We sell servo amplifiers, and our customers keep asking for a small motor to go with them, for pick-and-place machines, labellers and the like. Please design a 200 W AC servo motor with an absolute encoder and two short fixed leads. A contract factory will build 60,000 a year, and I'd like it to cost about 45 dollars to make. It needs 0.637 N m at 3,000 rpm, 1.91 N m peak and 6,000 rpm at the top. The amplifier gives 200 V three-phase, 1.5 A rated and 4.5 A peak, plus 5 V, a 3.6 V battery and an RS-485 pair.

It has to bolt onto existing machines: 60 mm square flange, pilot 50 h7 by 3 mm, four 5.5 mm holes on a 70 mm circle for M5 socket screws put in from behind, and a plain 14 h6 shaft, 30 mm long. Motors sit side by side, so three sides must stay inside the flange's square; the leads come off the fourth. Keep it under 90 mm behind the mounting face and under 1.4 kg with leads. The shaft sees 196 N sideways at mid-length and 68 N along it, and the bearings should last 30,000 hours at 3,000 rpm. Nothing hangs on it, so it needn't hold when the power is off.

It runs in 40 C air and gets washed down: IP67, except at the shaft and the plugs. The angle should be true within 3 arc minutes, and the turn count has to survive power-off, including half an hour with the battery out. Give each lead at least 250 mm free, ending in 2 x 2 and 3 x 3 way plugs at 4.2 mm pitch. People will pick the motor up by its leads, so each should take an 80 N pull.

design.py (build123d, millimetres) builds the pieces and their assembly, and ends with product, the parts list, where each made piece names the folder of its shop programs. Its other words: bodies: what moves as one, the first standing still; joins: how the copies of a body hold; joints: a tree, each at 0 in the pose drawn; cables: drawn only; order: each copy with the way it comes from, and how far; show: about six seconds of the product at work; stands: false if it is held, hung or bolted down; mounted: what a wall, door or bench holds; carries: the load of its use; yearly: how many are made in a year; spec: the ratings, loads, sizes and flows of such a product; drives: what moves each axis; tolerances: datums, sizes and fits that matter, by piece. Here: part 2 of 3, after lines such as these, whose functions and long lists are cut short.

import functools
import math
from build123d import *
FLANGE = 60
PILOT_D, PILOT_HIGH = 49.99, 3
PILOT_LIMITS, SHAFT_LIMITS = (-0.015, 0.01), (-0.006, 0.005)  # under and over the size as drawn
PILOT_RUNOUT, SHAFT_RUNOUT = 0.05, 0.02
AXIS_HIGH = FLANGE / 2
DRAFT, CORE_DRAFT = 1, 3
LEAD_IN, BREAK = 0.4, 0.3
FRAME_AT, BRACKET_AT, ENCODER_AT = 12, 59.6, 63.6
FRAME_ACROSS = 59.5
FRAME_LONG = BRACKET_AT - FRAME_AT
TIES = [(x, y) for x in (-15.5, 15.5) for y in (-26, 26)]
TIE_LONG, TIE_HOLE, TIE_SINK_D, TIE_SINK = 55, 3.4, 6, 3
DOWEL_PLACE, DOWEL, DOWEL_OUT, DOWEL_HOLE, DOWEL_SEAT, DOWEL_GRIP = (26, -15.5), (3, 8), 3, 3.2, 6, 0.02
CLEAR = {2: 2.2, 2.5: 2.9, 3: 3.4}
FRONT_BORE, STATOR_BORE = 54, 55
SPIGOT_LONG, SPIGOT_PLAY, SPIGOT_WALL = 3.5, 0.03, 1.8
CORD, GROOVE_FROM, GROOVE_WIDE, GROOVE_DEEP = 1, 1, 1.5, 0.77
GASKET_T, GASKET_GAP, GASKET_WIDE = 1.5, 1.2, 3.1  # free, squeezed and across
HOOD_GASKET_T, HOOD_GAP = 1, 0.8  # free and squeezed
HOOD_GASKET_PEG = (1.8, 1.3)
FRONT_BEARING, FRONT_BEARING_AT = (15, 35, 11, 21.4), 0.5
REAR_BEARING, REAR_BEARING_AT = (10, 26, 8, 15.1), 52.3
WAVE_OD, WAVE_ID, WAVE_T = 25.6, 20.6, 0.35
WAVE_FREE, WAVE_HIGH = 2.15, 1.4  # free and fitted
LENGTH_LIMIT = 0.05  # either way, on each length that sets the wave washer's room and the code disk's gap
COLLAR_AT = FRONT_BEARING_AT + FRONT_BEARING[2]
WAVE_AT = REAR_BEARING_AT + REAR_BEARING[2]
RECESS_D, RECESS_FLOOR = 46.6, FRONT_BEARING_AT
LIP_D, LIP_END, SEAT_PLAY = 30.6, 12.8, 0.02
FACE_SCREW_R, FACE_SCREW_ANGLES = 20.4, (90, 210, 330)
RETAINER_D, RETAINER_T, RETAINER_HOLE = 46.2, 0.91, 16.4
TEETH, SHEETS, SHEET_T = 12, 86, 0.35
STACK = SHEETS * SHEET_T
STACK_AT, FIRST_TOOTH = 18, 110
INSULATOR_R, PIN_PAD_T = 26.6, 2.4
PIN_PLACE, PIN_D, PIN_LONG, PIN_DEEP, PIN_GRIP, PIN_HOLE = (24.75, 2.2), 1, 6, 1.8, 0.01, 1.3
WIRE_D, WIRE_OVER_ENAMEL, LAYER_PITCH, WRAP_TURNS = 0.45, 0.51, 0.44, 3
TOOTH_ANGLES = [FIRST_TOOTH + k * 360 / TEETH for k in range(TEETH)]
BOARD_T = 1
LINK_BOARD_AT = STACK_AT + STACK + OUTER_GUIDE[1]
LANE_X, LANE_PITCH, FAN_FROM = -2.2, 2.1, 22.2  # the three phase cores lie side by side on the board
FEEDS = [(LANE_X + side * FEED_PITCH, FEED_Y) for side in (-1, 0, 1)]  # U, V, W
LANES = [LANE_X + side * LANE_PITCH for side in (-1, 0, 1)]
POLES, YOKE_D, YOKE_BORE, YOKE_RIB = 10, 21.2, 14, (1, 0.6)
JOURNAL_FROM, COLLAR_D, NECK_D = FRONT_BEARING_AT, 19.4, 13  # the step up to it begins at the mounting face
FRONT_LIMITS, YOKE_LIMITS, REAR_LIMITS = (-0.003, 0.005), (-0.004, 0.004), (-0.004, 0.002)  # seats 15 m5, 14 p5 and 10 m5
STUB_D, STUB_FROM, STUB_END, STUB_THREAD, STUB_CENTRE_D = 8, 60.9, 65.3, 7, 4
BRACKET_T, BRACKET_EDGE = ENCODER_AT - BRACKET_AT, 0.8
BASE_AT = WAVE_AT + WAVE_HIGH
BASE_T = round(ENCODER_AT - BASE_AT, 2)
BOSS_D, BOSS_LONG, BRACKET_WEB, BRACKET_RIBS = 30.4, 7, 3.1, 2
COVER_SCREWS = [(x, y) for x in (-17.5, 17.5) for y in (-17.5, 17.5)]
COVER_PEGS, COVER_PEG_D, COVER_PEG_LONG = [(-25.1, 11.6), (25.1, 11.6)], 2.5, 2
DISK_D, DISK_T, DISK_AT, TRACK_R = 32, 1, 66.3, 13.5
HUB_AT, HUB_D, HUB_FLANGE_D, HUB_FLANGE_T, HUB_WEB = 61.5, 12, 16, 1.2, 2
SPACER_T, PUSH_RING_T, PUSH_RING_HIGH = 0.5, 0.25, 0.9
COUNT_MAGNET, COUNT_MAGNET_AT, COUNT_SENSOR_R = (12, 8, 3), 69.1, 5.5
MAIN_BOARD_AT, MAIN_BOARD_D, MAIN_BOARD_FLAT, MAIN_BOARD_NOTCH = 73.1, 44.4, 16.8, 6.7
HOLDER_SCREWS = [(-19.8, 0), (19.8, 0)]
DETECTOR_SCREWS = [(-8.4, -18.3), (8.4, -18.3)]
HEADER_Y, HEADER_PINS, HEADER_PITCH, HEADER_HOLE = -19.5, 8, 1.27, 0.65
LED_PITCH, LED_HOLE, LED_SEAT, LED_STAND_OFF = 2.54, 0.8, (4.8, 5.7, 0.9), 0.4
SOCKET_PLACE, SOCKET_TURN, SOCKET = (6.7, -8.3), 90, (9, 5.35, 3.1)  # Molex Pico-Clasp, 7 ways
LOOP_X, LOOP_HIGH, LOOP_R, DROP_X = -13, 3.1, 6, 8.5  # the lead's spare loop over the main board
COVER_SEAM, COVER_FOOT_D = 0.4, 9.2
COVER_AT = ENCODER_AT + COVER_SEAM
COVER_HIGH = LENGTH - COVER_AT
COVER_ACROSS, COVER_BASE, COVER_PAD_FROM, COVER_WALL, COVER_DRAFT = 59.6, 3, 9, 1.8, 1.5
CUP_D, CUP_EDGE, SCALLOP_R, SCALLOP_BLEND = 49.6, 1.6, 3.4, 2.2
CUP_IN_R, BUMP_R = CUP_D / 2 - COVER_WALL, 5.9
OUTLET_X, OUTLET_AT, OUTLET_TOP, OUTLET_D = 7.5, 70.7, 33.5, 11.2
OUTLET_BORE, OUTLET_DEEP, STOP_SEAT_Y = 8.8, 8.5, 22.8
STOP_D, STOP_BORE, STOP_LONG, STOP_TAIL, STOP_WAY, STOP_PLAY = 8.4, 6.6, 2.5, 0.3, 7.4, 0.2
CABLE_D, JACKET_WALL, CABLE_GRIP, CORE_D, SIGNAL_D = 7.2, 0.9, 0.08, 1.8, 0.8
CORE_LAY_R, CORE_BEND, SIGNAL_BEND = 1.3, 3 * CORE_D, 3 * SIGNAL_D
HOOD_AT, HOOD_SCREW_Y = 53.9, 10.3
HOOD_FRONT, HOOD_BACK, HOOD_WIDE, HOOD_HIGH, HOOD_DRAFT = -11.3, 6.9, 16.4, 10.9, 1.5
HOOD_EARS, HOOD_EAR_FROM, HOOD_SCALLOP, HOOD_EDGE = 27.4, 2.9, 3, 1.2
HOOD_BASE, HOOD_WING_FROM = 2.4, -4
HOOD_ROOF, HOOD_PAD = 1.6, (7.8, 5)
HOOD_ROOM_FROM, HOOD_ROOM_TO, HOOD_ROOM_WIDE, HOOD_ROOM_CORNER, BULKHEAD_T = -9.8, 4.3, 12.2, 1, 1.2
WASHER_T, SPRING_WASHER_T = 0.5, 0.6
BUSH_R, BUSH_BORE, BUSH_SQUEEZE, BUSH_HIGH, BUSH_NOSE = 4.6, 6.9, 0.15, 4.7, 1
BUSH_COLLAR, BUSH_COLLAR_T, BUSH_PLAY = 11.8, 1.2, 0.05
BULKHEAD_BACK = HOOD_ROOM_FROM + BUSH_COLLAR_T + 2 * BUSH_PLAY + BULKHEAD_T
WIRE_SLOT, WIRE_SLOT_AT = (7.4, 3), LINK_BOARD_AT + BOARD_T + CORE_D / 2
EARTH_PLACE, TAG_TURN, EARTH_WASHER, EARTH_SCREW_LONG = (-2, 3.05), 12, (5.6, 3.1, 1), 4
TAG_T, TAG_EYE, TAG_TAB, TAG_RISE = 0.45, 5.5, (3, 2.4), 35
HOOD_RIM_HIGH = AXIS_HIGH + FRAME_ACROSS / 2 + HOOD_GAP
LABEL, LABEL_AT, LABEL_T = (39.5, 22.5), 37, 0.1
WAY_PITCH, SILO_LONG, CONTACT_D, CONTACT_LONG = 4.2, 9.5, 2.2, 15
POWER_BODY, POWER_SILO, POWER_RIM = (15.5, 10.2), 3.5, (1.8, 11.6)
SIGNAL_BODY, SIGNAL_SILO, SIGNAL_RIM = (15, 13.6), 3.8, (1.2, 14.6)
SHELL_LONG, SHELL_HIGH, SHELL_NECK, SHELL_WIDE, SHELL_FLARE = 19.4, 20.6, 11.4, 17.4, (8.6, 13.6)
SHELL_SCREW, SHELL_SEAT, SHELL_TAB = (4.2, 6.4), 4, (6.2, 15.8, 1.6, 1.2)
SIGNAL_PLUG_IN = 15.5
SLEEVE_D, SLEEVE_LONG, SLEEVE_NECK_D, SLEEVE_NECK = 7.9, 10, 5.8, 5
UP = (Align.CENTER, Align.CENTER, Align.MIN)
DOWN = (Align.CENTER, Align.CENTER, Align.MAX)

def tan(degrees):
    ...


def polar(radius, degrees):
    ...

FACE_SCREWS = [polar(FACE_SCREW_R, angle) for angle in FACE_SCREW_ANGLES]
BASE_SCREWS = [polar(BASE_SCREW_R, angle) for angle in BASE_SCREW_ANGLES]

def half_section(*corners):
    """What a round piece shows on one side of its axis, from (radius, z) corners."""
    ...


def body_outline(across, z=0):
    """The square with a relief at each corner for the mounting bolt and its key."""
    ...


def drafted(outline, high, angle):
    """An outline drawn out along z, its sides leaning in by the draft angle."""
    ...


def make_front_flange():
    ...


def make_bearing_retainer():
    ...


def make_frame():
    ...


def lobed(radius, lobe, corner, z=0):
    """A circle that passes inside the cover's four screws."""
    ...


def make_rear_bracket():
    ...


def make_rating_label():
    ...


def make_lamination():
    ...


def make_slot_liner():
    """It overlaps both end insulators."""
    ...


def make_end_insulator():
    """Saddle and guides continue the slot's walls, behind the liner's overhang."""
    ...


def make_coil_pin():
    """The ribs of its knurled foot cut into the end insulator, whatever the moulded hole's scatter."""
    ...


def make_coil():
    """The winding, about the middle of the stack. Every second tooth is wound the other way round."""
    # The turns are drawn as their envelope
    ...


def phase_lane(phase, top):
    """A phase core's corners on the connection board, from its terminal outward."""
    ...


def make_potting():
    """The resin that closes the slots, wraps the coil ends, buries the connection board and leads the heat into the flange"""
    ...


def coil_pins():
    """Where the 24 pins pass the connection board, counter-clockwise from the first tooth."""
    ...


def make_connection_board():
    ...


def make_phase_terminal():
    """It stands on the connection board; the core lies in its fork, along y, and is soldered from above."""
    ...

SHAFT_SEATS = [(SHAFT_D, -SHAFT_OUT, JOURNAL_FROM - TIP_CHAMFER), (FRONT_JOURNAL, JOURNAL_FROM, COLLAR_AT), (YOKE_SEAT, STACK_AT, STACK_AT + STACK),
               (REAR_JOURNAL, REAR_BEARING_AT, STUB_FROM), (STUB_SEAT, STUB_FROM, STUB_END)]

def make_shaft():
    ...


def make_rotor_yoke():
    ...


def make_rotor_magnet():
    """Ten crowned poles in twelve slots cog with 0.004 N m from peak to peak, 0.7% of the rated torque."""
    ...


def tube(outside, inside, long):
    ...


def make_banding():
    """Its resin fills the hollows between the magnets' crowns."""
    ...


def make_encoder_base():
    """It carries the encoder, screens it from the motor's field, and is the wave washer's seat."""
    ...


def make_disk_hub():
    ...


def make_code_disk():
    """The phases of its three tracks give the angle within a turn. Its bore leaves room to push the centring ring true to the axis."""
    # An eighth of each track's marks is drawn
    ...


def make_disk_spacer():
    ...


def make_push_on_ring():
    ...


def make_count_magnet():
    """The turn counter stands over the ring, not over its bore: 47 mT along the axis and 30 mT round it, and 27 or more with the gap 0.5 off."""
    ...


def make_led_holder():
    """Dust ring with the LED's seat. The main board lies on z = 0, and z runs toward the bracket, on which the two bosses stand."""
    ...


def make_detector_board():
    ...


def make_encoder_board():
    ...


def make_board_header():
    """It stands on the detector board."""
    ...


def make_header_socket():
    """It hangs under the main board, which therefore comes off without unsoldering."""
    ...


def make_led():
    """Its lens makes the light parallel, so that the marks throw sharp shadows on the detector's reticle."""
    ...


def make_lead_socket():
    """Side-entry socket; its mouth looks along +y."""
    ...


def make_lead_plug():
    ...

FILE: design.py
# Covers and seals

def cup_room(outset=0, z=0):
    """The inside of the encoder cover at its rim."""
    return lobed(CUP_IN_R + outset, BUMP_R - outset, 1.2 + outset, z)


def gasket_outline(outset, z=0):
    """It follows the cover's inside, and swerves round the pocket for the lead's stop."""
    with BuildSketch(Plane.XY.offset(z)) as outline:
        add(cup_room(outset))
        with Locations((OUTLET_X, STOP_SEAT_Y - STOP_LONG)):
            RectangleRounded(STOP_D + 2 * (STOP_PLAY + outset), 2 * (STOP_LONG + outset), 0.4 + outset)
    return outline.sketch


def gasket_rebate():
    with BuildPart() as rebate:
        extrude(gasket_outline(GASKET_WIDE + 0.15, -COVER_SEAM), amount=GASKET_GAP)
    return rebate.part


def stop_pocket():
    """The encoder lead's stop lies in it, against the wall; it is open toward the rim"""
    radius, middle = STOP_D / 2 + STOP_PLAY / 2, OUTLET_AT - COVER_AT
    with BuildPart() as pocket:
        with BuildSketch(Plane.XZ.offset(-STOP_SEAT_Y)):
            with Locations((OUTLET_X, middle)):
                Circle(radius)
            with Locations((OUTLET_X, 0)):
                Trapezoid(2 * (radius + middle * tan(DRAFT)), middle, 90 - DRAFT, align=(Align.CENTER, Align.MIN))
        extrude(amount=2 * STOP_LONG)
    return pocket.part


def cover_room():
    with BuildPart() as room:
        add(drafted(cup_room(), COVER_HIGH - COVER_WALL, COVER_DRAFT))
        fillet(room.faces().sort_by(Axis.Z)[-1].edges(), 0.6)
    return room.part


def outlet_bore():
    """Seat of the encoder lead's bush and the way on into the cover."""
    seat, way, lean, through = OUTLET_BORE / 2, STOP_WAY / 2, OUTLET_DEEP * tan(DRAFT), OUTLET_TOP - STOP_SEAT_Y + 1
    with BuildPart() as bore:
        revolve(half_section((0, 0), (seat + lean + 0.2, 0), (seat + lean, -0.5), (seat, -OUTLET_DEEP), (way + (through - OUTLET_DEEP) * tan(DRAFT), -OUTLET_DEEP),
                             (way, -through), (0, -through)), Axis.Z)
    return Location((OUTLET_X, OUTLET_TOP, OUTLET_AT - COVER_AT), (-90, 0, 0)) * bore.part


def make_encoder_cover():
    with BuildPart() as cover:
        add(drafted(body_outline(COVER_ACROSS), COVER_BASE, COVER_DRAFT))
        fillet(cover.faces().sort_by(Axis.Z)[-1].edges(), BRACKET_EDGE)
        # The base is one wall thick between the four screw pads
        for side in (Plane.XZ, Plane.YZ):
            with BuildSketch(side):
                with Locations((0, COVER_BASE)):
                    Trapezoid(2 * COVER_PAD_FROM, COVER_BASE - COVER_WALL, 60, rotation=180, align=(Align.CENTER, Align.MIN))
            extrude(amount=COVER_ACROSS, both=True, mode=Mode.SUBTRACT)
        with BuildSketch(Plane.XY.offset(COVER_WALL), mode=Mode.PRIVATE) as cup:
            Circle(CUP_D / 2)
            with Locations(*COVER_SCREWS):
                Circle(SCALLOP_R, mode=Mode.SUBTRACT)
            fillet(cup.vertices(), SCALLOP_BLEND)
        add(drafted(cup.sketch, COVER_HIGH - COVER_WALL, COVER_DRAFT))
        fillet(cover.faces().sort_by(Axis.Z)[-1].edges(), CUP_EDGE)
        # Outlet of the encoder lead
        with BuildSketch(Plane.XZ.offset(-OUTLET_TOP)):
            middle = OUTLET_AT - COVER_AT
            with Locations((OUTLET_X, middle)):
                Circle(OUTLET_D / 2)
            with Locations((OUTLET_X, 0)):
                Trapezoid(OUTLET_D + 2 * middle * tan(COVER_DRAFT), middle, 90 - COVER_DRAFT, align=(Align.CENTER, Align.MIN))
        extrude(amount=2 * OUTLET_DEEP)
        # A foot round each screw stands on the bracket, so that the gasket keeps its squeeze
        with Locations(*COVER_SCREWS):
            Cylinder(COVER_FOOT_D / 2, COVER_SEAM, align=DOWN)
        add(gasket_rebate(), mode=Mode.SUBTRACT)
        add(cover_room(), mode=Mode.SUBTRACT)
        add(stop_pocket(), mode=Mode.SUBTRACT)
        add(outlet_bore(), mode=Mode.SUBTRACT)
        with Locations(*[(x, y, -COVER_SEAM) for x, y in COVER_SCREWS]):
            Cylinder(CLEAR[3] / 2, COVER_SEAM + COVER_BASE, align=UP, mode=Mode.SUBTRACT)
        with Locations(*COVER_PEGS):
            Cylinder(COVER_PEG_D / 2, COVER_PEG_LONG, align=DOWN)
        chamfer(cover.edges().group_by(Axis.Z)[0], 0.3)
    return cover.part


def make_cover_gasket():
    """A band that runs inside all screws and pegs."""
    with BuildPart() as gasket:
        with BuildSketch():
            add(gasket_outline(GASKET_WIDE))
            add(gasket_outline(0), mode=Mode.SUBTRACT)
        extrude(amount=GASKET_T)
    return gasket.part


def make_encoder_bush():
    """It only seals: a pull on the lead goes through the stop into the cover's wall."""
    outer, bore, high = OUTLET_BORE / 2 + BUSH_SQUEEZE, BUSH_BORE / 2, OUTLET_DEEP + 1.4
    with BuildPart() as bush:
        revolve(half_section((bore, 0), (outer - 0.3, 0), (outer, 0.6), (outer + 0.1, high - 0.4), (outer - 0.3, high), (bore, high)), Axis.Z)
    return bush.part


def hood_outside():
    """The hood as if it were solid."""
    side, ear = HOOD_WIDE / 2, HOOD_EARS / 2
    with BuildPart() as hood:
        with BuildSketch(mode=Mode.PRIVATE) as tunnel:
            half = [(HOOD_FRONT, side), (-HOOD_SCALLOP - 1, side), (-HOOD_SCALLOP / 2, HOOD_SCREW_Y - HOOD_SCALLOP),
                    (HOOD_EAR_FROM, HOOD_SCREW_Y - HOOD_SCALLOP), (HOOD_EAR_FROM, ear), (HOOD_BACK, ear)]
            Polygon(*[(x, -y) for x, y in half], *half[::-1], align=None)
            for (x, y), radius in zip(half, (1.7, 3, 3, HOOD_SCALLOP - 0.2, 1.7, 1.9)):
                fillet([v for v in tunnel.vertices() if math.dist((v.X, abs(v.Y)), (x, y)) < 0.01], radius)
        add(drafted(tunnel.sketch, HOOD_HIGH, HOOD_DRAFT))
        fillet(hood.faces().sort_by(Axis.Z)[-1].edges(), HOOD_EDGE)
        with BuildPart() as wings:
            with BuildSketch() as base:
                half = [(HOOD_FRONT + 0.4, side + 0.3), (HOOD_WING_FROM, ear - 0.2), (HOOD_BACK - 2, ear - 0.2)]
                Polygon(*[(x, -y) for x, y in half], *half[::-1], align=None)
                fillet(base.vertices(), 1.2)
            extrude(amount=HOOD_BASE, taper=HOOD_DRAFT)
            fillet(wings.faces().sort_by(Axis.Z)[-1].edges(), 0.7)
    return hood.part


def arch(radius, x):
    """The section of the power lead's bush, across x: round above, square below."""
    with BuildSketch(Plane.YZ.offset(x)) as section:
        with Locations((0, BUSH_HIGH)):
            Circle(radius)
        Rectangle(2 * radius, BUSH_HIGH, align=(Align.CENTER, Align.MIN))
    return section.sketch


def doorway(radius, x):
    """An arch for the power lead, across x, that widens toward the hood's rim."""
    with BuildSketch(Plane.YZ.offset(x)) as section:
        with Locations((0, BUSH_HIGH)):
            Circle(radius)
        Trapezoid(2 * (radius + BUSH_HIGH * tan(DRAFT)), BUSH_HIGH, 90 - DRAFT, align=(Align.CENTER, Align.MIN))
    return section.sketch


def make_cable_hood():
    with BuildPart() as hood:
        add(hood_outside())
        # A bulkhead parts the slot for the bush's collar from the room for the cores; the lead's stop bears on it
        with BuildSketch():
            for start, end, corner in ((HOOD_ROOM_FROM, BULKHEAD_BACK - BULKHEAD_T, 0.2), (BULKHEAD_BACK, HOOD_ROOM_TO, HOOD_ROOM_CORNER)):
                with Locations((start, 0)):
                    RectangleRounded(end - start, HOOD_ROOM_WIDE, corner, align=(Align.MIN, Align.CENTER))
        extrude(amount=HOOD_HIGH - HOOD_ROOF, taper=DRAFT / 2, mode=Mode.SUBTRACT)
        extrude(doorway(BUSH_R - BUSH_SQUEEZE, HOOD_FRONT - 1), amount=HOOD_ROOM_FROM - HOOD_FRONT + 1.5, mode=Mode.SUBTRACT)
        extrude(doorway(STOP_WAY / 2, HOOD_ROOM_FROM + 0.5), amount=BULKHEAD_BACK - HOOD_ROOM_FROM, mode=Mode.SUBTRACT)
        # The pads stand on the frame, so that the gasket keeps its squeeze
        with BuildSketch():
            with Locations(((HOOD_PAD[0] - HOOD_PAD[1]) / 2, 0)), GridLocations(0, 2 * HOOD_SCREW_Y, 1, 2):
                SlotOverall(*HOOD_PAD)
        extrude(amount=-HOOD_GAP)
        with Locations((0, 0, HOOD_BASE)), GridLocations(0, 2 * HOOD_SCREW_Y, 1, 2):
            Hole(CLEAR[2.5] / 2)
    return hood.part


def make_power_bush():
    """Drawn in the hood's coordinates."""
    inside = HOOD_ROOM_FROM + BUSH_PLAY
    with BuildPart() as bush:
        extrude(arch(BUSH_R, HOOD_FRONT + 0.2), amount=inside - HOOD_FRONT - 0.2 + BUSH_COLLAR_T)
        with BuildSketch(Plane.YZ.offset(inside)):
            Rectangle(BUSH_COLLAR, BUSH_HIGH + BUSH_R / 2, align=(Align.CENTER, Align.MIN))
        extrude(amount=BUSH_COLLAR_T)
        with BuildSketch(Plane.YZ.offset(HOOD_FRONT + 0.2)):
            with Locations((0, BUSH_HIGH)):
                Circle(BUSH_R - 0.1)
        extrude(amount=-BUSH_NOSE)
        fillet(bush.edges().group_by(Axis.X)[0], 0.4)
        with Locations(Location((inside, 0, BUSH_HIGH), (0, 90, 0))):
            Cylinder(BUSH_BORE / 2, HOOD_WIDE, mode=Mode.SUBTRACT)
    return bush.part


def make_hood_gasket():
    """It lies between the hood's two pads; its window takes the phase cores and the earth tag, and two pegs stand in the corners of the hood's room."""
    rear, window = BRACKET_AT - HOOD_AT - 0.2, EARTH_PLACE[0] - TAG_EYE / 2 - 0.5
    with BuildPart() as gasket:
        with BuildSketch():
            with Locations((HOOD_FRONT + 0.2, 0)):
                RectangleRounded(rear - HOOD_FRONT - 0.2, 2 * HOOD_SCREW_Y - HOOD_PAD[1] - 0.2, 1, align=(Align.MIN, Align.CENTER))
            with Locations((window, 0)):
                RectangleRounded(HOOD_ROOM_TO - 0.3 - window, HOOD_ROOM_WIDE, 1, align=(Align.MIN, Align.CENTER), mode=Mode.SUBTRACT)
        extrude(amount=HOOD_GASKET_T)
        with BuildSketch(Plane.XY.offset(HOOD_GASKET_T)):
            with Locations((BULKHEAD_BACK + HOOD_ROOM_CORNER, 0)), GridLocations(0, HOOD_ROOM_WIDE - 2 * HOOD_ROOM_CORNER, 1, 2):
                Circle(HOOD_GASKET_PEG[0] / 2)
        extrude(amount=HOOD_GASKET_PEG[1], taper=CORE_DRAFT)
    return gasket.part


def make_lead_stop():
    """As crimped: it sinks 0.3 into the sheath all round."""
    with BuildPart() as stop:
        add(tube(STOP_D, STOP_BORE, STOP_LONG))
        chamfer([e for e in stop.edges().filter_by(GeomType.CIRCLE) if e.radius < STOP_D / 2 - 0.01], 0.15)
    return stop.part


def make_o_ring(bore):
    with BuildPart() as ring:
        Torus((bore + CORD) / 2, CORD / 2)
    return ring.part


# Plugs

def plug_housing(body, silo, rim, ways, latch_side):
    """A square body with a rim at its rear, a silo for each way and a rocking latch on one side."""
    long, wide = body
    with BuildPart() as plug:
        with BuildSketch(Plane.YZ):
            RectangleRounded(wide, wide, 0.4)
        extrude(amount=long)
        with BuildSketch(Plane.YZ):
            Rectangle(rim[1], wide - 1)
        extrude(amount=rim[0])
        with BuildSketch(Plane.YZ.offset(long)):
            with GridLocations(WAY_PITCH, WAY_PITCH, ways, ways):
                RectangleRounded(silo, silo, 0.4)
        extrude(amount=SILO_LONG)
        with BuildSketch(Plane.YZ):
            with GridLocations(WAY_PITCH, WAY_PITCH, ways, ways):
                Circle(CONTACT_D / 2)
        extrude(amount=long + SILO_LONG, mode=Mode.SUBTRACT)
        with BuildSketch(Plane.YZ):
            with GridLocations(WAY_PITCH, WAY_PITCH, ways, ways):
                Rectangle(3.2, 3.2)
        extrude(amount=long + SILO_LONG - CONTACT_LONG - 1, mode=Mode.SUBTRACT)
        latch = [(-2.6, 0), (-2.6, 1.4), (-9.5, 2), (-9.5, 3.5), (1.5, 3.3), (6.4, 3.5), (7.4, 2.4), (7.4, 1.8), (3.6, 0.5), (3.2, 1.8), (-0.6, 1.6), (-0.6, 0)]
        with BuildSketch():
            Polygon(*[(long + x, latch_side * (wide / 2 + y)) for x, y in latch[::-latch_side]], align=None)
        extrude(amount=1.8, both=True)
    return plug.part


def make_power_plug():
    return plug_housing(POWER_BODY, POWER_SILO, POWER_RIM, 2, -1)


def make_encoder_plug():
    return plug_housing(SIGNAL_BODY, SIGNAL_SILO, SIGNAL_RIM, 3, 1)


def make_plug_contact(core_d):
    """Its crimp barrel is sized for its core."""
    with BuildPart() as contact:
        Cylinder(CONTACT_D / 2, CONTACT_LONG, align=UP)
        Cylinder(core_d / 2, 4, align=UP, mode=Mode.SUBTRACT)
        with Locations((0, 0, CONTACT_LONG)):
            Hole(1.3 / 2, 7)
    return contact.part


def make_clamp_shell():
    """The half on the -y side; the other is the same, turned over about x."""
    neck, wide, (tab_from, tab_to, tab_wide, tab_t) = SHELL_NECK / 2, SHELL_WIDE / 2, SHELL_TAB
    with BuildPart() as shell:
        with BuildSketch():
            Polygon((0, 0), (0, -neck), (SHELL_FLARE[0], -neck), (SHELL_FLARE[1], -wide), (SHELL_LONG, -wide), (SHELL_LONG, 0), align=None)
        extrude(amount=SHELL_HIGH / 2, both=True)
        fillet([e for e in shell.edges() if e.center().Y < -neck + 0.01 and abs(e.center().Z) > 1], 0.7)
        with Locations((tab_from + 0.15, 0, SHELL_HIGH / 2)):
            Box(tab_to - tab_from - 0.3, tab_wide - 0.2, tab_t, align=(Align.MIN, Align.MIN, Align.MAX))
        with Locations((tab_from, 0, -SHELL_HIGH / 2)):
            Box(tab_to - tab_from, tab_wide, tab_t, align=(Align.MIN, Align.MAX, Align.MIN), mode=Mode.SUBTRACT)
        with BuildSketch(Plane.YZ):
            Circle((CABLE_D - CABLE_GRIP) / 2)
        extrude(amount=SHELL_LONG, mode=Mode.SUBTRACT)
        with BuildSketch():
            room = [(SHELL_FLARE[0], neck - 1.8), (SHELL_FLARE[1], SIGNAL_BODY[1] / 2), (SIGNAL_PLUG_IN, SIGNAL_BODY[1] / 2), (SIGNAL_PLUG_IN, SIGNAL_RIM[1] / 2),
                    (SIGNAL_PLUG_IN + SIGNAL_RIM[0], SIGNAL_RIM[1] / 2), (SIGNAL_PLUG_IN + SIGNAL_RIM[0], SIGNAL_BODY[1] / 2), (SHELL_LONG, SIGNAL_BODY[1] / 2)]
            Polygon(*[(x, -y) for x, y in room], *room[::-1], align=None)
        extrude(amount=SIGNAL_BODY[1] / 2, both=True, mode=Mode.SUBTRACT)
        with Locations((SHELL_LONG, -wide, -SHELL_SCREW[1])):
            Box(3.4, 2.4, 4, mode=Mode.SUBTRACT)
        with BuildSketch(Plane.XZ.offset(SHELL_SEAT)):
            with Locations(SHELL_SCREW):
                Circle(5.4 / 2)
            with Locations((SHELL_SCREW[0], -SHELL_SCREW[1])):
                RegularPolygon(5.2 / 2, 6, major_radius=False)
        extrude(amount=neck, mode=Mode.SUBTRACT)
        with BuildSketch(Plane.XZ):
            with Locations(SHELL_SCREW, (SHELL_SCREW[0], -SHELL_SCREW[1])):
                Circle(2.7 / 2)
        extrude(amount=neck, mode=Mode.SUBTRACT)
    return shell.part


def make_shrink_sleeve():
    outer, neck, wall = SLEEVE_D / 2, SLEEVE_NECK_D / 2, (SLEEVE_D - CABLE_D + CABLE_GRIP) / 2
    outline = [(outer, 0), (outer, SLEEVE_LONG), (neck, SLEEVE_LONG + 1.5), (neck, SLEEVE_LONG + SLEEVE_NECK)]
    with BuildPart() as sleeve:
        revolve(half_section(*outline, *[(r - wall, z) for r, z in outline[::-1]]), Axis.Z)
    return sleeve.part


# Standard parts

def screw_shank(d, long):
    return half_section((0, 0), (0, -long), (d * 0.38, -long), (d / 2, d * 0.12 - long), (d / 2, 0))


@functools.cache
def make_pan_screw(d, long):
    """ISO 7045"""
    head, high = {2: (4, 1.6), 2.5: (5, 2.1), 3: (5.6, 2.4)}[d]
    with BuildPart() as screw:
        Cylinder(head / 2, high, align=UP)
        fillet(screw.edges().group_by(Axis.Z)[-1], high * 0.55)
        revolve(screw_shank(d, long), Axis.Z)
        with BuildSketch(Plane.XZ):
            Polygon((-d / 2, high), (-d / 6, high * 0.35), (d / 6, high * 0.35), (d / 2, high), align=None)
        wing = extrude(amount=d / 9, both=True, mode=Mode.SUBTRACT)
        add(wing, rotation=(0, 0, 90), mode=Mode.SUBTRACT)
    return screw.part


@functools.cache
def make_socket_screw(long):
    """ISO 4762 M3"""
    with BuildPart() as screw:
        Cylinder(5.5 / 2, 3, align=UP)
        chamfer(screw.edges().group_by(Axis.Z)[-1], 0.25)
        revolve(screw_shank(3, long), Axis.Z)
        with BuildSketch(Plane.XY.offset(3)):
            RegularPolygon(2.5 / 2, 6, major_radius=False)
        extrude(amount=-1.65, mode=Mode.SUBTRACT)
    return screw.part


def make_earth_screw():
    """ISO 7380 M3 x 4"""
    with BuildPart() as screw:
        revolve(half_section((0, 0), (2.85, 0), (2.85, 0.25), (2.6, 0.66), (1.9, 1.3), (1.15, 1.65), (0, 1.65)), Axis.Z)
        revolve(screw_shank(3, EARTH_SCREW_LONG), Axis.Z)
        with BuildSketch(Plane.XY.offset(1.65)):
            RegularPolygon(2 / 2, 6, major_radius=False)
        extrude(amount=-1.1, mode=Mode.SUBTRACT)
    return screw.part


def make_shell_nut():
    """ISO 4032 M2.5"""
    with BuildPart() as nut:
        with BuildSketch():
            RegularPolygon(5 / 2, 6, major_radius=False)
            Circle(2.5 / 2, mode=Mode.SUBTRACT)
        extrude(amount=2)
    return nut.part


def make_hood_washer():
    """ISO 7092 2.5, captive on its screw"""
    return tube(5, 2.7, WASHER_T)


def split_washer(outside, inside, thick):
    # Drawn pressed flat
    with BuildPart() as washer:
        add(tube(outside, inside, thick))
        Box(outside, 0.4, thick, align=(Align.MIN, Align.CENTER, Align.MIN), mode=Mode.SUBTRACT)
    return washer.part


def make_spring_washer():
    """DIN 127 B 2.5, captive on its screw"""
    return split_washer(5.1, 2.6, SPRING_WASHER_T)


def make_earth_washer():
    """DIN 7980 3, captive on its screw"""
    return split_washer(*EARTH_WASHER)


def make_dowel():
    """ISO 2338 3 m6 x 8"""
    with BuildPart() as dowel:
        Cylinder(DOWEL[0] / 2, DOWEL[1], align=UP)
        chamfer(dowel.edges().filter_by(GeomType.CIRCLE), BREAK)
    return dowel.part


def ball_radius(bore, outside):
    return 0.15 * (outside - bore)


def make_inner_ring(bore, outside, wide, land):
    with BuildPart() as ring:
        add(tube(land, bore, wide))
        chamfer([e for e in ring.edges().filter_by(GeomType.CIRCLE) if e.radius < bore / 2 + 0.01], 0.3)
        with Locations((0, 0, wide / 2)):
            Torus((bore + outside) / 4, ball_radius(bore, outside) + 0.02, mode=Mode.SUBTRACT)
    return ring.part


def make_outer_ring(bore, outside, wide, land):
    with BuildPart() as ring:
        add(tube(outside, land + 0.4, wide))
        chamfer([e for e in ring.edges().filter_by(GeomType.CIRCLE) if e.radius > outside / 2 - 0.01], 0.3)
        with Locations((0, 0, 0), (0, 0, wide)):
            Cylinder(outside * 0.42, 0.6, mode=Mode.SUBTRACT)
        with Locations((0, 0, wide / 2)):
            Torus((bore + outside) / 4, ball_radius(bore, outside))
    return ring.part


def wave_edge(radius):
    wave = (WAVE_FREE - WAVE_T) / 2
    return Edge.make_spline([(*polar(radius, angle), wave + wave * math.cos(math.radians(3 * angle))) for angle in range(0, 360, 10)], periodic=True)


def make_wave_washer():
    """At its free height; at 75 N a millimetre it takes up the bearings' end play and preloads them with about 40 N."""
    with BuildPart() as washer:
        extrude(Face.make_surface_from_curves(wave_edge(WAVE_ID / 2), wave_edge(WAVE_OD / 2)), amount=WAVE_T, dir=(0, 0, 1))
    return washer.part


TAG_BEND = Location((TAG_EYE / 2 + TAG_T, 0, 0), (0, -TAG_RISE, 0))


def make_earth_tag():
    """The core is hooked through the hole in its raised tab, and soldered."""
    long, wide = TAG_TAB
    with BuildPart() as tag:
        with BuildSketch():
            Circle(TAG_EYE / 2)
            Rectangle(TAG_BEND.position.X, wide, align=(Align.MIN, Align.CENTER))
            Circle(3.2 / 2, mode=Mode.SUBTRACT)
            with PolarLocations(3.2 / 2, 6):
                Rectangle(1.1, 0.6, mode=Mode.SUBTRACT)
        extrude(amount=TAG_T)
        with BuildSketch(Plane(TAG_BEND)) as tab:
            Rectangle(long, wide, align=(Align.MIN, Align.CENTER))
            fillet(tab.vertices().group_by(Axis.X)[-1], 1)
            with Locations((long - wide / 2, 0)):
                Circle(1.2 / 2, mode=Mode.SUBTRACT)
        extrude(amount=TAG_T)
    return tag.part


# Places

MOTOR = Plane(origin=(0, 0, AXIS_HIGH), x_dir=(0, 1, 0), z_dir=(1, 0, 0)).location
OVER = Rot(X=180)
HOOD = Pos(HOOD_AT, 0, HOOD_RIM_HIGH)
POWER_PLUG = Pos(48.4, -45.3, 5.6) * Rot(Z=4) * Rot(Y=-27) * Rot(X=18)
SHELL_ROLL = 13
SHELL = Pos(-10.2, -71.3, 11.9) * Rot(Z=-42) * Rot(X=-SHELL_ROLL)
SIGNAL_PLUG = SHELL * Pos(X=SIGNAL_PLUG_IN)
SLEEVE = Pos(8.3, -42.6, SLEEVE_D / 2) * Rot(Z=-15) * Rot(Y=90)
POWER_WAYS = [(y * WAY_PITCH / 2, z * WAY_PITCH / 2) for y, z in ((-1, -1), (-1, 1), (1, -1), (1, 1))]  # U, V, W, earth
SIGNAL_WAYS = [(y * WAY_PITCH, z * WAY_PITCH) for y, z in ((-1, 1), (0, 1), (1, 1), (-1, 0), (0, 0), (-1, -1), (0, -1))]


def at(z, x=0, y=0, turn=0):
    """A place z behind the mounting face, x across and y up from the axis."""
    return MOTOR * Location((x, y, z), (0, 0, turn))


def contact_place(plug, body, way):
    return plug * Location((body[0] + SILO_LONG - CONTACT_LONG - 1, *way), (0, 90, 0))


EARTH_TAG = HOOD * Location((*EARTH_PLACE, -HOOD_GAP), (0, 0, TAG_TURN))
LEAD_SOCKET = at(MAIN_BOARD_AT + BOARD_T, *SOCKET_PLACE, SOCKET_TURN)
OUTLET = Pos(OUTLET_AT, OUTLET_X, AXIS_HIGH + OUTLET_TOP)
X, Y, Z, BACK_X, BACK_Y = (1, 0, 0), (0, 1, 0), (0, 0, 1), (-1, 0, 0), (0, -1, 0)


def spot(place, *point):
    return (place * Pos(*point)).position


def heading(place, way):
    return (spot(place, *way) - place.position).normalized()



POWER_RUN = [(22.7, 5.6, 65.5), (14, 15, 68), (2, 24.5, 73), (-12, 31, 79), (-27.5, 32.5, 85), (-42.5, 32, 88), (-55, 32.5, 84), (-65.5, 33, 75), (-72, 31.5, 65),
             (-76, 27, 52), (-75.5, 21.5, 37), (-70.5, 13.5, 22), (-63.5, 4.5, 12), (-53.5, -7, 5.5), (-42, -18.5, 3.8), (-28.5, -28, 3.8), (-12.5, -35.5, 3.9)]
ENCODER_RUN = [(66.9, 11, 77), (60, 15.5, 86), (49.5, 23, 93), (36.5, 32, 97), (21.5, 39, 99), (5.5, 44.5, 98), (-10.5, 47, 95), (-25.5, 47, 89), (-39, 43.5, 80.5),
               (-49.5, 37.5, 71.5), (-56, 31, 63.5), (-61, 22, 53), (-62, 11.5, 40), (-59, -0.5, 28), (-53.5, -13.5, 19), (-46.5, -26, 14), (-37.5, -39, 12.5), (-26, -54, 12.3)]


def lead_path(start, leave, run, enter, end):
    with BuildLine() as path:
        Line(start, leave)
        Spline(leave, *run, enter, tangents=[(leave - start).normalized(), (end - enter).normalized()], tangent_scalars=(1, 1))
        Line(enter, end)
    return path.wire()


POWER_PATH = lead_path(spot(HOOD, BULKHEAD_BACK + STOP_PLAY / 2 + STOP_LONG + STOP_TAIL, 0, BUSH_HIGH), spot(HOOD, HOOD_FRONT - BUSH_NOSE, 0, BUSH_HIGH),
                       POWER_RUN, spot(SLEEVE, 0, 0, 0), spot(SLEEVE, 0, 0, SLEEVE_LONG))
ENCODER_PATH = lead_path(spot(OUTLET, 0, 0, STOP_SEAT_Y - STOP_LONG - STOP_TAIL - OUTLET_TOP), spot(OUTLET, 0, 0, 1),
                         ENCODER_RUN, spot(SHELL, 0, 0, 0), spot(SHELL, SHELL_FLARE[0], 0, 0))


def stop_place(path):
    return Plane(path @ 0, z_dir=path % 0).offset(STOP_TAIL).location


def jacket(path):
    """A cable's sheath, from its motor end; its cores stand under "cables"."""
    with BuildPart() as sheath:
        with BuildSketch(Plane((0, 0, 0), z_dir=path % 0)):
            Circle(CABLE_D / 2)
            Circle(CABLE_D / 2 - JACKET_WALL, mode=Mode.SUBTRACT)
        sweep(path=path.translate(-(path @ 0)))
        # The neck that the stop's crimp leaves
        with Locations(Pos(-(path @ 0)) * stop_place(path)):
            add(tube(STOP_D, STOP_BORE + CABLE_GRIP, STOP_LONG), mode=Mode.SUBTRACT)
    return sheath.part


def make_power_cable():
    return jacket(POWER_PATH)


def make_encoder_cable():
    return jacket(ENCODER_PATH)


if __name__ == "__main__":
    lamination, liner, insulator, coil = make_lamination(), make_slot_liner(), make_end_insulator(), make_coil()
    magnet, shell, nut = make_rotor_magnet(), make_clamp_shell(), make_shell_nut()
    contact, signal_contact = make_plug_contact(CORE_D), make_plug_contact(SIGNAL_D)
    washer, spring_washer, dowel = make_hood_washer(), make_spring_washer(), make_dowel()

    coil_pin, terminal, lead_stop = make_coil_pin(), make_phase_terminal(), make_lead_stop()
    fork_turns = [math.degrees(math.atan2(x - lane, FAN_FROM - y)) for lane, (x, y) in zip(LANES, FEEDS)]
    hood_seats = [HOOD * Pos(0, y, HOOD_BASE) for y in (-HOOD_SCREW_Y, HOOD_SCREW_Y)]
    teeth = [at(STACK_AT + STACK / 2, turn=angle) for angle in TOOTH_ANGLES]
    sides, halves = (Location(), OVER), (SHELL, SHELL * OVER)
    assembly = Compound(children=[
        at(0) * make_front_flange(),  # Front flange-1
        at(RECESS_FLOOR) * make_bearing_retainer(),  # Bearing retainer-1
        *[at(RECESS_FLOOR - RETAINER_T, *place) * OVER * make_pan_screw(2.5, 6) for place in FACE_SCREWS],  # Face screw
        at(FRAME_AT) * make_frame(),  # Frame-1
        *[at(z, *DOWEL_PLACE) * dowel for z in (FRAME_AT - DOWEL_OUT, BRACKET_AT + DOWEL_OUT - DOWEL[1])],  # Dowel
        at(BRACKET_AT) * make_rear_bracket(),  # Rear bracket-1
        *[at(ENCODER_AT - TIE_SINK, *place) * make_socket_screw(TIE_LONG) for place in TIES],  # Tie screw
        at(FRAME_AT + GROOVE_FROM + GROOVE_WIDE / 2) * make_o_ring(FRONT_BORE - 2 * CORD),  # Front O-ring-1
        at(BRACKET_AT - GROOVE_FROM - GROOVE_WIDE / 2) * make_o_ring(STATOR_BORE - 2 * CORD),  # Rear O-ring-1
        Location((LABEL_AT, -FRAME_ACROSS / 2, AXIS_HIGH), (90, 0, 0)) * make_rating_label(),  # Rating label-1
        *[tooth * Pos(Z=k * SHEET_T - STACK / 2) * lamination for tooth in teeth for k in range(SHEETS)],  # Lamination
        *[tooth * side * liner for tooth in teeth for side in sides],  # Slot liner
        *[tooth * side * Pos(Z=STACK / 2) * insulator for tooth in teeth for side in sides],  # End insulator
        *[at(STACK_AT + STACK + PIN_PAD_T - PIN_DEEP, *place) * coil_pin for place in coil_pins()],  # Coil pin
        *[tooth * coil for tooth in teeth],  # Stator coil
        at(0) * make_potting(),  # Stator potting-1
        at(LINK_BOARD_AT) * make_connection_board(),  # Connection board-1
        *[at(LINK_BOARD_AT + BOARD_T, *place, turn) * terminal for place, turn in zip(FEEDS, fork_turns)],  # Phase terminal
        EARTH_TAG * make_earth_tag(),  # Earth tag-1
        EARTH_TAG * Pos(Z=TAG_T) * make_earth_washer(),  # Earth washer-1
        EARTH_TAG * Pos(Z=TAG_T + EARTH_WASHER[2]) * make_earth_screw(),  # Earth screw-1
        at(0) * make_shaft(),  # Shaft-1
        at(STACK_AT) * make_rotor_yoke(),  # Rotor yoke-1
        *[at(STACK_AT, turn=k * 360 / POLES) * magnet for k in range(POLES)],  # Rotor magnet
        at(STACK_AT) * make_banding(),  # Banding-1
        at(FRONT_BEARING_AT) * make_inner_ring(*FRONT_BEARING),  # Front bearing inner ring-1
        at(FRONT_BEARING_AT) * make_outer_ring(*FRONT_BEARING),  # Front bearing outer ring-1
        at(REAR_BEARING_AT) * make_inner_ring(*REAR_BEARING),  # Rear bearing inner ring-1
        at(REAR_BEARING_AT) * make_outer_ring(*REAR_BEARING),  # Rear bearing outer ring-1
        at(WAVE_AT - (WAVE_FREE - WAVE_HIGH) / 2) * make_wave_washer(),  # Wave washer-1
        at(BASE_AT) * make_encoder_base(),  # Encoder base-1
        *[at(ENCODER_AT, *place) * make_pan_screw(2, 5) for place in BASE_SCREWS],  # Base screw
        at(HUB_AT) * make_disk_hub(),  # Disk hub-1
        at(STUB_END + HUB_WEB) * make_socket_screw(8),  # Hub screw-1
        at(DISK_AT) * make_code_disk(),  # Code disk-1
        at(DISK_AT + DISK_T) * make_disk_spacer(),  # Disk spacer-1
        at(DISK_AT + DISK_T + SPACER_T) * make_push_on_ring(),  # Push-on ring-1
        at(COUNT_MAGNET_AT) * make_count_magnet(),  # Turn-count magnet-1
        at(ENCODER_AT) * make_detector_board(),  # Detector board-1
        *[at(ENCODER_AT + BOARD_T, *place) * make_pan_screw(2, 6) for place in DETECTOR_SCREWS],  # Detector screw
        at(ENCODER_AT + BOARD_T, 0, HEADER_Y) * make_board_header(),  # Board header-1
        at(MAIN_BOARD_AT, 0, HEADER_Y) * make_header_socket(),  # Header socket-1
        at(MAIN_BOARD_AT) * Rot(Y=180) * make_led_holder(),  # LED holder-1
        at(MAIN_BOARD_AT - LED_STAND_OFF, 0, -TRACK_R) * OVER * make_led(),  # Encoder LED-1
        at(MAIN_BOARD_AT) * make_encoder_board(),  # Encoder board-1
        *[at(MAIN_BOARD_AT + BOARD_T, *place) * make_pan_screw(2, 16) for place in HOLDER_SCREWS],  # Board screw
        LEAD_SOCKET * make_lead_socket(),  # Lead socket-1
        LEAD_SOCKET * make_lead_plug(),  # Lead plug-1
        at(ENCODER_AT) * make_cover_gasket(),  # Cover gasket-1
        at(COVER_AT) * make_encoder_cover(),  # Encoder cover-1
        *[at(COVER_AT + COVER_BASE, *place) * make_socket_screw(8) for place in COVER_SCREWS],  # Cover screw
        OUTLET * Pos(Z=-OUTLET_DEEP) * make_encoder_bush(),  # Encoder bush-1
        HOOD * Pos(Z=-HOOD_GAP) * make_hood_gasket(),  # Hood gasket-1
        HOOD * make_power_bush(),  # Power bush-1
        HOOD * make_cable_hood(),  # Cable hood-1
        *[seat * washer for seat in hood_seats],  # Hood washer
        *[seat * Pos(Z=WASHER_T) * spring_washer for seat in hood_seats],  # Spring washer
        *[seat * Pos(Z=WASHER_T + SPRING_WASHER_T) * make_pan_screw(2.5, 8) for seat in hood_seats],  # Hood screw
        Pos(POWER_PATH @ 0) * make_power_cable(),  # Power cable-1
        Pos(ENCODER_PATH @ 0) * make_encoder_cable(),  # Encoder cable-1
        *[stop_place(path) * lead_stop for path in (POWER_PATH, ENCODER_PATH)],  # Lead stop
        SLEEVE * make_shrink_sleeve(),  # Shrink sleeve-1
        POWER_PLUG * make_power_plug(),  # Power plug-1
        SIGNAL_PLUG * make_encoder_plug(),  # Encoder plug-1
        *[contact_place(POWER_PLUG, POWER_BODY, way) * contact for way in POWER_WAYS],  # Plug contact
        *[contact_place(SIGNAL_PLUG, SIGNAL_BODY, way) * signal_contact for way in SIGNAL_WAYS],  # Signal contact
        *[half * shell for half in halves],  # Clamp shell
        *[half * Location((SHELL_SCREW[0], -SHELL_SEAT, SHELL_SCREW[1]), (90, 0, 0)) * make_pan_screw(2.5, 10) for half in halves],  # Shell screw
        *[half * Location((SHELL_SCREW[0], -SHELL_SEAT, -SHELL_SCREW[1]), (90, 0, 0)) * nut for half in halves],  # Shell nut
    ])


# Cores

def waypoint(point, way):
    return ["housing", [round(v, 2) for v in point], [round(v, 3) for v in Vector(way).normalized()]]


def stop(place, point, way):
    """A point of a core with its direction, both given in a piece's coordinates."""
    return waypoint(spot(place, *point), heading(place, way))


def stranded(path, radius, angle, first, last, count=30):
    """A core's way through its sheath. Its angle counts from first at the motor end, and from last at the plug end."""
    along, normals = [(path @ (k / count), path % (k / count)) for k in range(count + 1)], [Vector(first)]
    for _, way in along[1:]:
        normals.append((normals[-1] - way * normals[-1].dot(way)).normalized())
    twist = normals[-1].get_signed_angle(Vector(last), along[-1][1])
    return [waypoint(point + normal.rotate(Axis((0, 0, 0), way), angle + twist * k / count) * radius, way) for k, ((point, way), normal) in enumerate(zip(along, normals))]


def bent(corners, radius):
    """A core's way round these corners, up to the sheath's end."""
    with BuildLine() as way:
        FilletPolyline(*corners, radius=radius)
    path = way.wire()
    count = round(path.length / 1.5)
    return [waypoint(path @ (k / count), path % (k / count)) for k in range(count)]


def phase_corners(phase, end):
    """From its terminal along the board, up through the frame's slot, and forward into the sheath; the outer two swing round the middle one."""
    swing = 0.2 + abs(end.Y) * 0.6
    return [*(spot(MOTOR, *place, WIRE_SLOT_AT) for place in phase_lane(phase, STATOR_BORE / 2)), Vector(WIRE_SLOT_AT + swing, end.Y, end.Z), end]


def earth_corners(end):
    """It swings out behind its tag, so that it is the last core to come taut."""
    hook = spot(EARTH_TAG * TAG_BEND, TAG_TAB[0] - TAG_TAB[1] / 2, 0, TAG_T + 0.3)
    return [hook, Vector(HOOD_AT + HOOD_ROOM_TO - CORE_D / 2, end.Y, end.Z), end]


# Each power core: colour, way inside the motor, angle in the sheath, point between sleeve and plug
POWER_CORES = [
    ("#c8281e plastic", functools.partial(phase_corners, 0), -90, (32.5, -44.6, 3.6)),
    ("white plastic", functools.partial(phase_corners, 1), 180, (33.5, -46, 2.4)),
    ("black plastic", functools.partial(phase_corners, 2), 90, (33, -47.4, 3.6)),
    ("#1f9a6a plastic", earth_corners, 0, (32.6, -46.6, 5.3)),
]
# Each encoder core, from pin 1 on: 5 V, 0 V, battery plus and minus, the serial pair, shield
SIGNAL_CORES = [("red plastic", 1.6, -120), ("black plastic", 1.6, -60), ("orange plastic", 1.6, 180), ("white plastic", 0, 0),
                ("blue plastic", 1.6, 0), ("grey plastic", 1.6, 120), ("clear", 1.6, 60)]


def power_core(finish, inside, angle, between, way):
    sheathed = stranded(POWER_PATH, CORE_LAY_R, angle, Z, Z)
    neck = Vector(sheathed[-1][1]) + heading(SLEEVE, Z) * SLEEVE_NECK
    return {"d": CORE_D, "finish": finish, "through": [
        *bent(inside(Vector(sheathed[0][1])), CORE_BEND), *sheathed, waypoint(neck, heading(SLEEVE, Z)),
        waypoint(between, spot(POWER_PLUG, 0, *way) - neck), stop(POWER_PLUG, (0, *way), X), stop(contact_place(POWER_PLUG, POWER_BODY, way), (0, 0, 2), Z)]}


def signal_core(pin, finish, radius, angle, way):
    """It loops round the main board, 65 mm in all, so that the cover is held 50 mm away while the plug is worked."""
    sheathed, bend, lane = stranded(ENCODER_PATH, radius, angle, BACK_X, heading(SHELL, Z)), SIGNAL_BEND, (3 - pin) * SIGNAL_D
    # The cores leave the sheath side by side
    end, board, side = ENCODER_PATH @ 0 + Vector(Y) * 0.95 * lane, at(MAIN_BOARD_AT + BOARD_T), SOCKET_PLACE[1] + lane
    drop = end.Z - AXIS_HIGH - bend - 0.02
    loop = [(LOOP_X + LOOP_R + bend, side), (LOOP_X + lane, side), (LOOP_X + lane, -side), (DROP_X + lane, -side), (DROP_X + lane, drop)]
    corners = [*(spot(LEAD_SOCKET, 3 - pin, SOCKET[1] / 2 + out, SOCKET[2] / 2) for out in (1, 4)), *(spot(board, *place, LOOP_HIGH) for place in loop),
               Vector(end.X, end.Y, AXIS_HIGH + drop), end]
    return {"d": SIGNAL_D, "finish": finish, "through": [
        *bent(corners, [bend, bend, LOOP_R - lane, LOOP_R - lane, bend, bend, bend]), waypoint(end, Z), *sheathed[1:],
        stop(SIGNAL_PLUG, (0, *way), X), stop(contact_place(SIGNAL_PLUG, SIGNAL_BODY, way), (0, 0, 2), Z)]}


# Supply rails, both from the servo amplifier in its cabinet, which also holds the stop circuit (safe torque off):
#   U, V, W and earth: 200 V three-phase, 1.5 A rated and 4.5 A peak; power plug, four cores of 0.5 mm2, three terminals on the connection board,
#     three chains of four coils to the star point; earth to the tag on the frame, under the hood.
#     The amplifier's fuse and its overload and overcurrent trips protect the winding; the motor has none of its own.
#     With the magnets at 80 C, 288 turns a phase give 0.72 N m at 1.5 A up to 6000 rpm, with 0.5% of ripple, and 2.07 N m at 4.5 A up to 4600 rpm.
#   5 V, 0.1 A and 3.6 V from the amplifier's battery: encoder plug, seven cores with the RS-485 pair and the shield, encoder board;
#     from there 5 V to the LED, and through the header to the detector board. A diode and a resistor keep the 5 V off the battery,
#     a divider reports its voltage, and a 0.22 F capacitor keeps the turn count for over an hour while it is changed.
cables = [*[power_core(*core, way) for core, way in zip(POWER_CORES, POWER_WAYS)],
          *[signal_core(pin, *core, way) for pin, (core, way) in enumerate(zip(SIGNAL_CORES, SIGNAL_WAYS))]]


# Joins and order of assembly

def copies(name, count, first=1):
    return [f"{name}-{k}" for k in range(first, first + count)]


def put(names, way=None, travel=20, **more):
    return {"put": [names] if isinstance(names, str) else names, **({"from": [round(v, 4) for v in way], "travel": travel} if way else {}), **more}


def group(name, *steps):
    return {"group": name, "steps": list(steps)}


stacks = [copies("Lamination", SHEETS, 1 + k * SHEETS) for k in range(TEETH)]
liners = [copies("Slot liner", 2, 1 + 2 * k) for k in range(TEETH)]
insulators = [copies("End insulator", 2, 1 + 2 * k) for k in range(TEETH)]
pins = [copies("Coil pin", 2, 1 + 2 * k) for k in range(TEETH)]
terminals = copies("Phase terminal", len(FEEDS))
coils, magnets = copies("Stator coil", TEETH), copies("Rotor magnet", POLES)
power_contacts, signal_contacts = copies("Plug contact", len(POWER_WAYS)), copies("Signal contact", len(SIGNAL_WAYS))


def segment_steps(k):
    tooth = at(0, turn=TOOTH_ANGLES[k])
    return [group(f"segment {k + 1}", put(stacks[k][0]), *[put(sheet, X, 2) for sheet in stacks[k][1:]],
                  put(insulators[k][0], X, 8), put(insulators[k][1], BACK_X, 8), put(pins[k], X, 5),
                  # The liners' legs stand open while the coil is wound, and are then folded over it
                  put(liners[k][0], heading(tooth, Y), 8), put(liners[k][1], heading(tooth, BACK_Y), 8), put(coils[k], in_place="wound")),
            put(f"@segment {k + 1}", X if k else None, 45)]


joins = [
    *[[a, b, "glue"] for stack in stacks for a, b in zip(stack, stack[1:])],
    # The hot frame is shrunk on the ring of segments, which shuts its joints and earths it; only the resin's bond on each stack is listed
    *[[stack[0], "Stator potting-1", "glue"] for stack in stacks],
    # Liners and insulators are held by the coil's turns, and then by the resin
    *[[liner, stack[SHEETS // 2], "glue"] for pair, stack in zip(liners, stacks) for liner in pair],
    *[[end, sheet, "glue"] for pair, stack in zip(insulators, stacks) for end, sheet in zip(pair, (stack[-1], stack[0]))],
    *[[coil, end, "tie"] for coil, pair in zip(coils, insulators) for end in pair],
    *[[pin, ends[0], "press"] for pair, ends in zip(pins, insulators) for pin in pair],
    *[[pin, other, "solder"] for pair, coil in zip(pins, coils) for pin in pair for other in (coil, "Connection board-1")],
    *[[terminal, "Connection board-1", "solder"] for terminal in terminals],
    ["Stator potting-1", "Frame-1", "glue"], ["Stator potting-1", "Front flange-1", "glue"], ["Dowel-1", "Frame-1", "press"], ["Dowel-2", "Frame-1", "press"],
    # Retaining compound keeps the locating ring from creeping, and takes up its end play
    ["Front bearing outer ring-1", "Front flange-1", "glue"],
    # The yoke is shrunk on hot
    ["Rotor yoke-1", "Shaft-1", "press"], ["Front bearing inner ring-1", "Shaft-1", "press"], ["Rear bearing inner ring-1", "Shaft-1", "press"],
    *[[magnet, other, "glue"] for magnet in magnets for other in ("Rotor yoke-1", "Banding-1")],
    ["Code disk-1", "Disk hub-1", "glue"], ["Disk spacer-1", "Code disk-1", "glue"], ["Push-on ring-1", "Disk hub-1", "press"], ["Turn-count magnet-1", "Disk hub-1", "glue"],
    ["Board header-1", "Detector board-1", "solder"], ["Header socket-1", "Encoder board-1", "solder"], ["Encoder LED-1", "Encoder board-1", "solder"],
    ["Lead socket-1", "Encoder board-1", "solder"], ["Rating label-1", "Frame-1", "glue"],
    # These two are plugged, and held by their spring contacts
    ["Lead plug-1", "Lead socket-1", "press"], ["Board header-1", "Header socket-1", "press"],
    ["Lead stop-1", "Power cable-1", "crimp"], ["Lead stop-2", "Encoder cable-1", "crimp"],
    ["Power cable-1", "Power bush-1", "press"], ["Encoder cable-1", "Encoder bush-1", "press"], ["Encoder bush-1", "Encoder cover-1", "press"],
    # The sleeve is shrunk on by heat
    ["Power cable-1", "Shrink sleeve-1", "press"], ["Encoder cable-1", "Clamp shell-1", "clamp"],
    # Each contact is crimped on its core, and two lances latch it in its housing
    *[[contact, "Power plug-1", "press"] for contact in power_contacts], *[[contact, "Encoder plug-1", "press"] for contact in signal_contacts],
]

# The screws in the motor's metal have a thread-locking patch, which no join names
order = [
    put("Frame-1"), put("Dowel-1", BACK_X, 10), put("Dowel-2", X, 10),
    group("stator", *[step for k in range(TEETH) for step in segment_steps(k)],
          group("connection board", put("Connection board-1"), put(terminals, X, 5)), put("@connection board", X, 10)),
    # The frame is at 180 C; a mandrel with keys in the slot openings turns the terminals to the frame's slot, by the dowel
    put("@stator", X, 50),
    group("flange", put("Front flange-1"), put("Front O-ring-1", X, 6)),
    put("@flange", BACK_X),
    put("Earth tag-1", Z, 5), put("Earth washer-1", Z, 5), put("Earth screw-1", Z, 10), put("Hood gasket-1", Z, 5),
    # The phase cores are soldered into their forks from the open rear end, and the earth core to its tag from above
    group("power lead", put("Power cable-1"), put("Power bush-1", along="Power cable-1"), put("Lead stop-1", X, 6)),
    put("@power lead", Z, 12),
    # The resin is cast under vacuum round a mandrel in the bearing seat. The mould's cap stands on the rear dowel,
    # and four screws through the tie holes draw cap, frame and flange tight until the resin has cured
    put("Stator potting-1", in_place="poured"),
    group("rotor", put("Shaft-1"), put("Rotor yoke-1", X, 50), put(magnets, X, 50), put("Banding-1", in_place="wound"),
          put(["Front bearing inner ring-1", "Front bearing outer ring-1"], BACK_X, 45), put(["Rear bearing inner ring-1", "Rear bearing outer ring-1"], X)),
    # The rotor comes in from the front, past the power lead's loop
    put("@rotor", path=[[-57, 0, 0], [-12, -6, 6], [-5, 0, 0]]),
    put("Bearing retainer-1", BACK_X, 35), put(copies("Face screw", 3), BACK_X, 12),
    group("bracket", put("Rear bracket-1"), put("Rear O-ring-1", BACK_X, 10)),
    put("@bracket", X),
    put(copies("Tie screw", 4), X, 60),
    put("Wave washer-1", X), put("Encoder base-1", X), put(copies("Base screw", 3), X),
    # Each hood screw comes with its two washers on it
    put("Cable hood-1", Z, 15), put(copies("Hood washer", 2), Z, 12), put(copies("Spring washer", 2), Z, 12), put(copies("Hood screw", 2), Z),
    group("detector", put("Detector board-1"), put("Board header-1", X, 5)),
    put("@detector", X, 10), put(copies("Detector screw", 2), X, 16),
    put("Disk hub-1", X), put("Hub screw-1", X),
    # The disk is centred on the running shaft: under a microscope it is pushed on its wet glue until the centring ring runs true within 0.004 mm,
    # one minute of arc, and the glue is set by ultraviolet light. The detector is set to the same ring, through the glass, and its screws are tightened
    *[put(name, X, 8) for name in ("Code disk-1", "Disk spacer-1", "Push-on ring-1", "Turn-count magnet-1")], put("LED holder-1", X),
    group("main board", put("Encoder board-1"), put("Encoder LED-1", BACK_X, 8), put("Header socket-1", BACK_X, 5), put("Lead socket-1", X, 5)),
    put("@main board", X, 10), put(copies("Board screw", 2), X),
    # The encoder lead comes with its stop and its lead plug; its far end is threaded out through cover and bush, and gets its plug last.
    # The lead plug is latched while the cover hangs on the cores' loop; the sheath, which comes with the cover, is listed after it
    group("cover", put("Encoder cover-1"), put("Cover gasket-1", BACK_X, 5), put("Encoder bush-1", Z, 12), put("Lead stop-2", BACK_X, 15)),
    put("Lead plug-1", BACK_Y, 4.5), put("@cover", X), put("Encoder cable-1", in_place="threaded"), put(copies("Cover screw", 4), X, 25),
    put("Rating label-1", BACK_Y, 5), put("Shrink sleeve-1", heading(SLEEVE, Z)),
    # The contacts are crimped on the cores before they go into their housings
    group("power plug", put("Power plug-1"), put(power_contacts, heading(POWER_PLUG, BACK_X), 30)),
    put("@power plug", Z),
    group("encoder plug", put("Encoder plug-1"), put(signal_contacts, heading(SHELL, BACK_X), 30)),
    put("@encoder plug", Z), put("Clamp shell-1", heading(SHELL, BACK_Y)), put("Clamp shell-2", heading(SHELL, Y)),
    put("Shell nut-1", heading(SHELL, BACK_Y), 8), put("Shell nut-2", heading(SHELL, Y), 8),
    put("Shell screw-1", heading(SHELL, BACK_Y)), put("Shell screw-2", heading(SHELL, Y)),
]


def made(folder, material, finish, **more):
    return {"folder": folder, "material": material, "finish": finish, **more}


def bought(name, material, finish, grams, **more):
    return {"bought": name, "material": material, "finish": finish, "grams": grams, **more}


def held(*point):
    """A plane face whose distance from the piece's first datum is held close."""
    return {"at": list(point), "place": LENGTH_LIMIT}


output_end, front_seat, yoke_seat, rear_seat, _ = ([d / 2, 0, (start + end) / 2] for d, start, end in SHAFT_SEATS)
tolerances = {
    "Shaft": {"datums": [[COLLAR_D / 2 - 1, 0, COLLAR_AT], front_seat],
              "features": [{"at": output_end, "size": SHAFT_LIMITS, "position": SHAFT_RUNOUT}, {"at": front_seat, "size": FRONT_LIMITS},
                           {"at": yoke_seat, "size": YOKE_LIMITS}, {"at": rear_seat, "size": REAR_LIMITS},
                           held(NECK_D / 2 - 1, 0, REAR_BEARING_AT), held(STUB_D / 2 - 1, 0, STUB_END)]},
    "Rotor yoke": {"features": [{"at": [0, 0, STACK / 2], "size": "H6"}]},
    "Front flange": {"datums": [[0, 1 - FLANGE / 2, FRAME_AT], [0, 0, COLLAR_AT / 2], [*DOWEL_PLACE, FRAME_AT - DOWEL_OUT]],
                     "features": [{"at": [PILOT_D / 2, 0, -PILOT_HIGH / 2], "size": PILOT_LIMITS, "position": PILOT_RUNOUT},
                                  held(FACE_SCREW_R, 0, RECESS_FLOOR), held(LIP_D / 2 + 1, 0, COLLAR_AT)]},
    "Frame": {"datums": [[0, 1 - FLANGE / 2, 0], [STATOR_BORE / 2, 0, FRAME_LONG / 2], [*DOWEL_PLACE, DOWEL_OUT]],
              "features": [held(0, 1 - FLANGE / 2, FRAME_LONG)]},
    "Rear bracket": {"datums": [[0, 1 - FLANGE / 2, 0], [(STATOR_BORE - SPIGOT_PLAY) / 2, 0, -GROOVE_FROM / 2], [*DOWEL_PLACE, DOWEL_OUT]],
                     "features": [held(BOSS_D / 2, 0, BRACKET_T - BASE_T)]},
}

product = {
    "name": "AC servo motor 200 W, 60 mm flange, with absolute encoder and leads",
    "yearly": 60000,
    "pieces": {
        "Front flange": made("front_flange", "aluminium A380", "aluminium"),
        "Bearing retainer": made("bearing_retainer", "steel DC01", "zinc steel"),
        "Frame": made("frame", "aluminium 6063-T6", "#19191a paint"),
        "Rear bracket": made("rear_bracket", "aluminium A380", "#19191a paint"),
        "Rating label": made("rating_label", "PET", "#c9cbcd plastic"),
        "Lamination": made("lamination", "electrical steel M270-35A", "steel"),
        "Slot liner": made("slot_liner", "PET", "#eee8d5 plastic", flexible=True, set=True),
        "End insulator": made("end_insulator", "PBT-GF30 V0", "#e6dfc8 plastic"),
        "Connection board": made("connection_board", "FR4", "green"),
        "Shaft": made("shaft", "steel C45", "bright steel"),
        "Rotor yoke": made("rotor_yoke", "sintered steel", "steel"),
        "Encoder base": made("encoder_base", "steel DC01", "zinc steel"),
        "Disk hub": made("disk_hub", "stainless steel 303", "stainless steel"),
        "LED holder": made("led_holder", "PBT-GF30", "black plastic"),
        "Detector board": made("detector_board", "FR4", "green"),
        "Encoder board": made("encoder_board", "FR4", "green"),
        "Encoder cover": made("encoder_cover", "PBT-GF30 V0", "#1c1c1d plastic"),
        "Cover gasket": made("cover_gasket", "rubber NBR", "black rubber"),
        "Encoder bush": made("encoder_bush", "rubber NBR", "#4a56e0 plastic"),
        "Cable hood": made("cable_hood", "PBT-GF30 V0", "#222224 plastic"),
        "Hood gasket": made("hood_gasket", "rubber NBR", "black rubber"),
        "Power bush": made("power_bush", "rubber NBR", "black rubber"),
        "Stator coil": bought(f"enamelled copper wire {WIRE_D} mm, grade 2, class F, 6.3 m: motor winding of 72 turns, 200 V, 4.5 A peak", "copper", "copper", 9.1),
        "Coil pin": bought(f"knurled terminal pin {PIN_D} x {PIN_LONG}, pointed, 9 A", "brass, tinned", "tinned", 0.04),
        "Phase terminal": bought("forked solder terminal for a 1.3 mm board hole, 9 A", "brass, tinned", "tinned", 0.03),
        "Lead stop": bought("crimp stop sleeve for 7.2 mm cable, 2.5 long", "aluminium", "aluminium", 0.14),
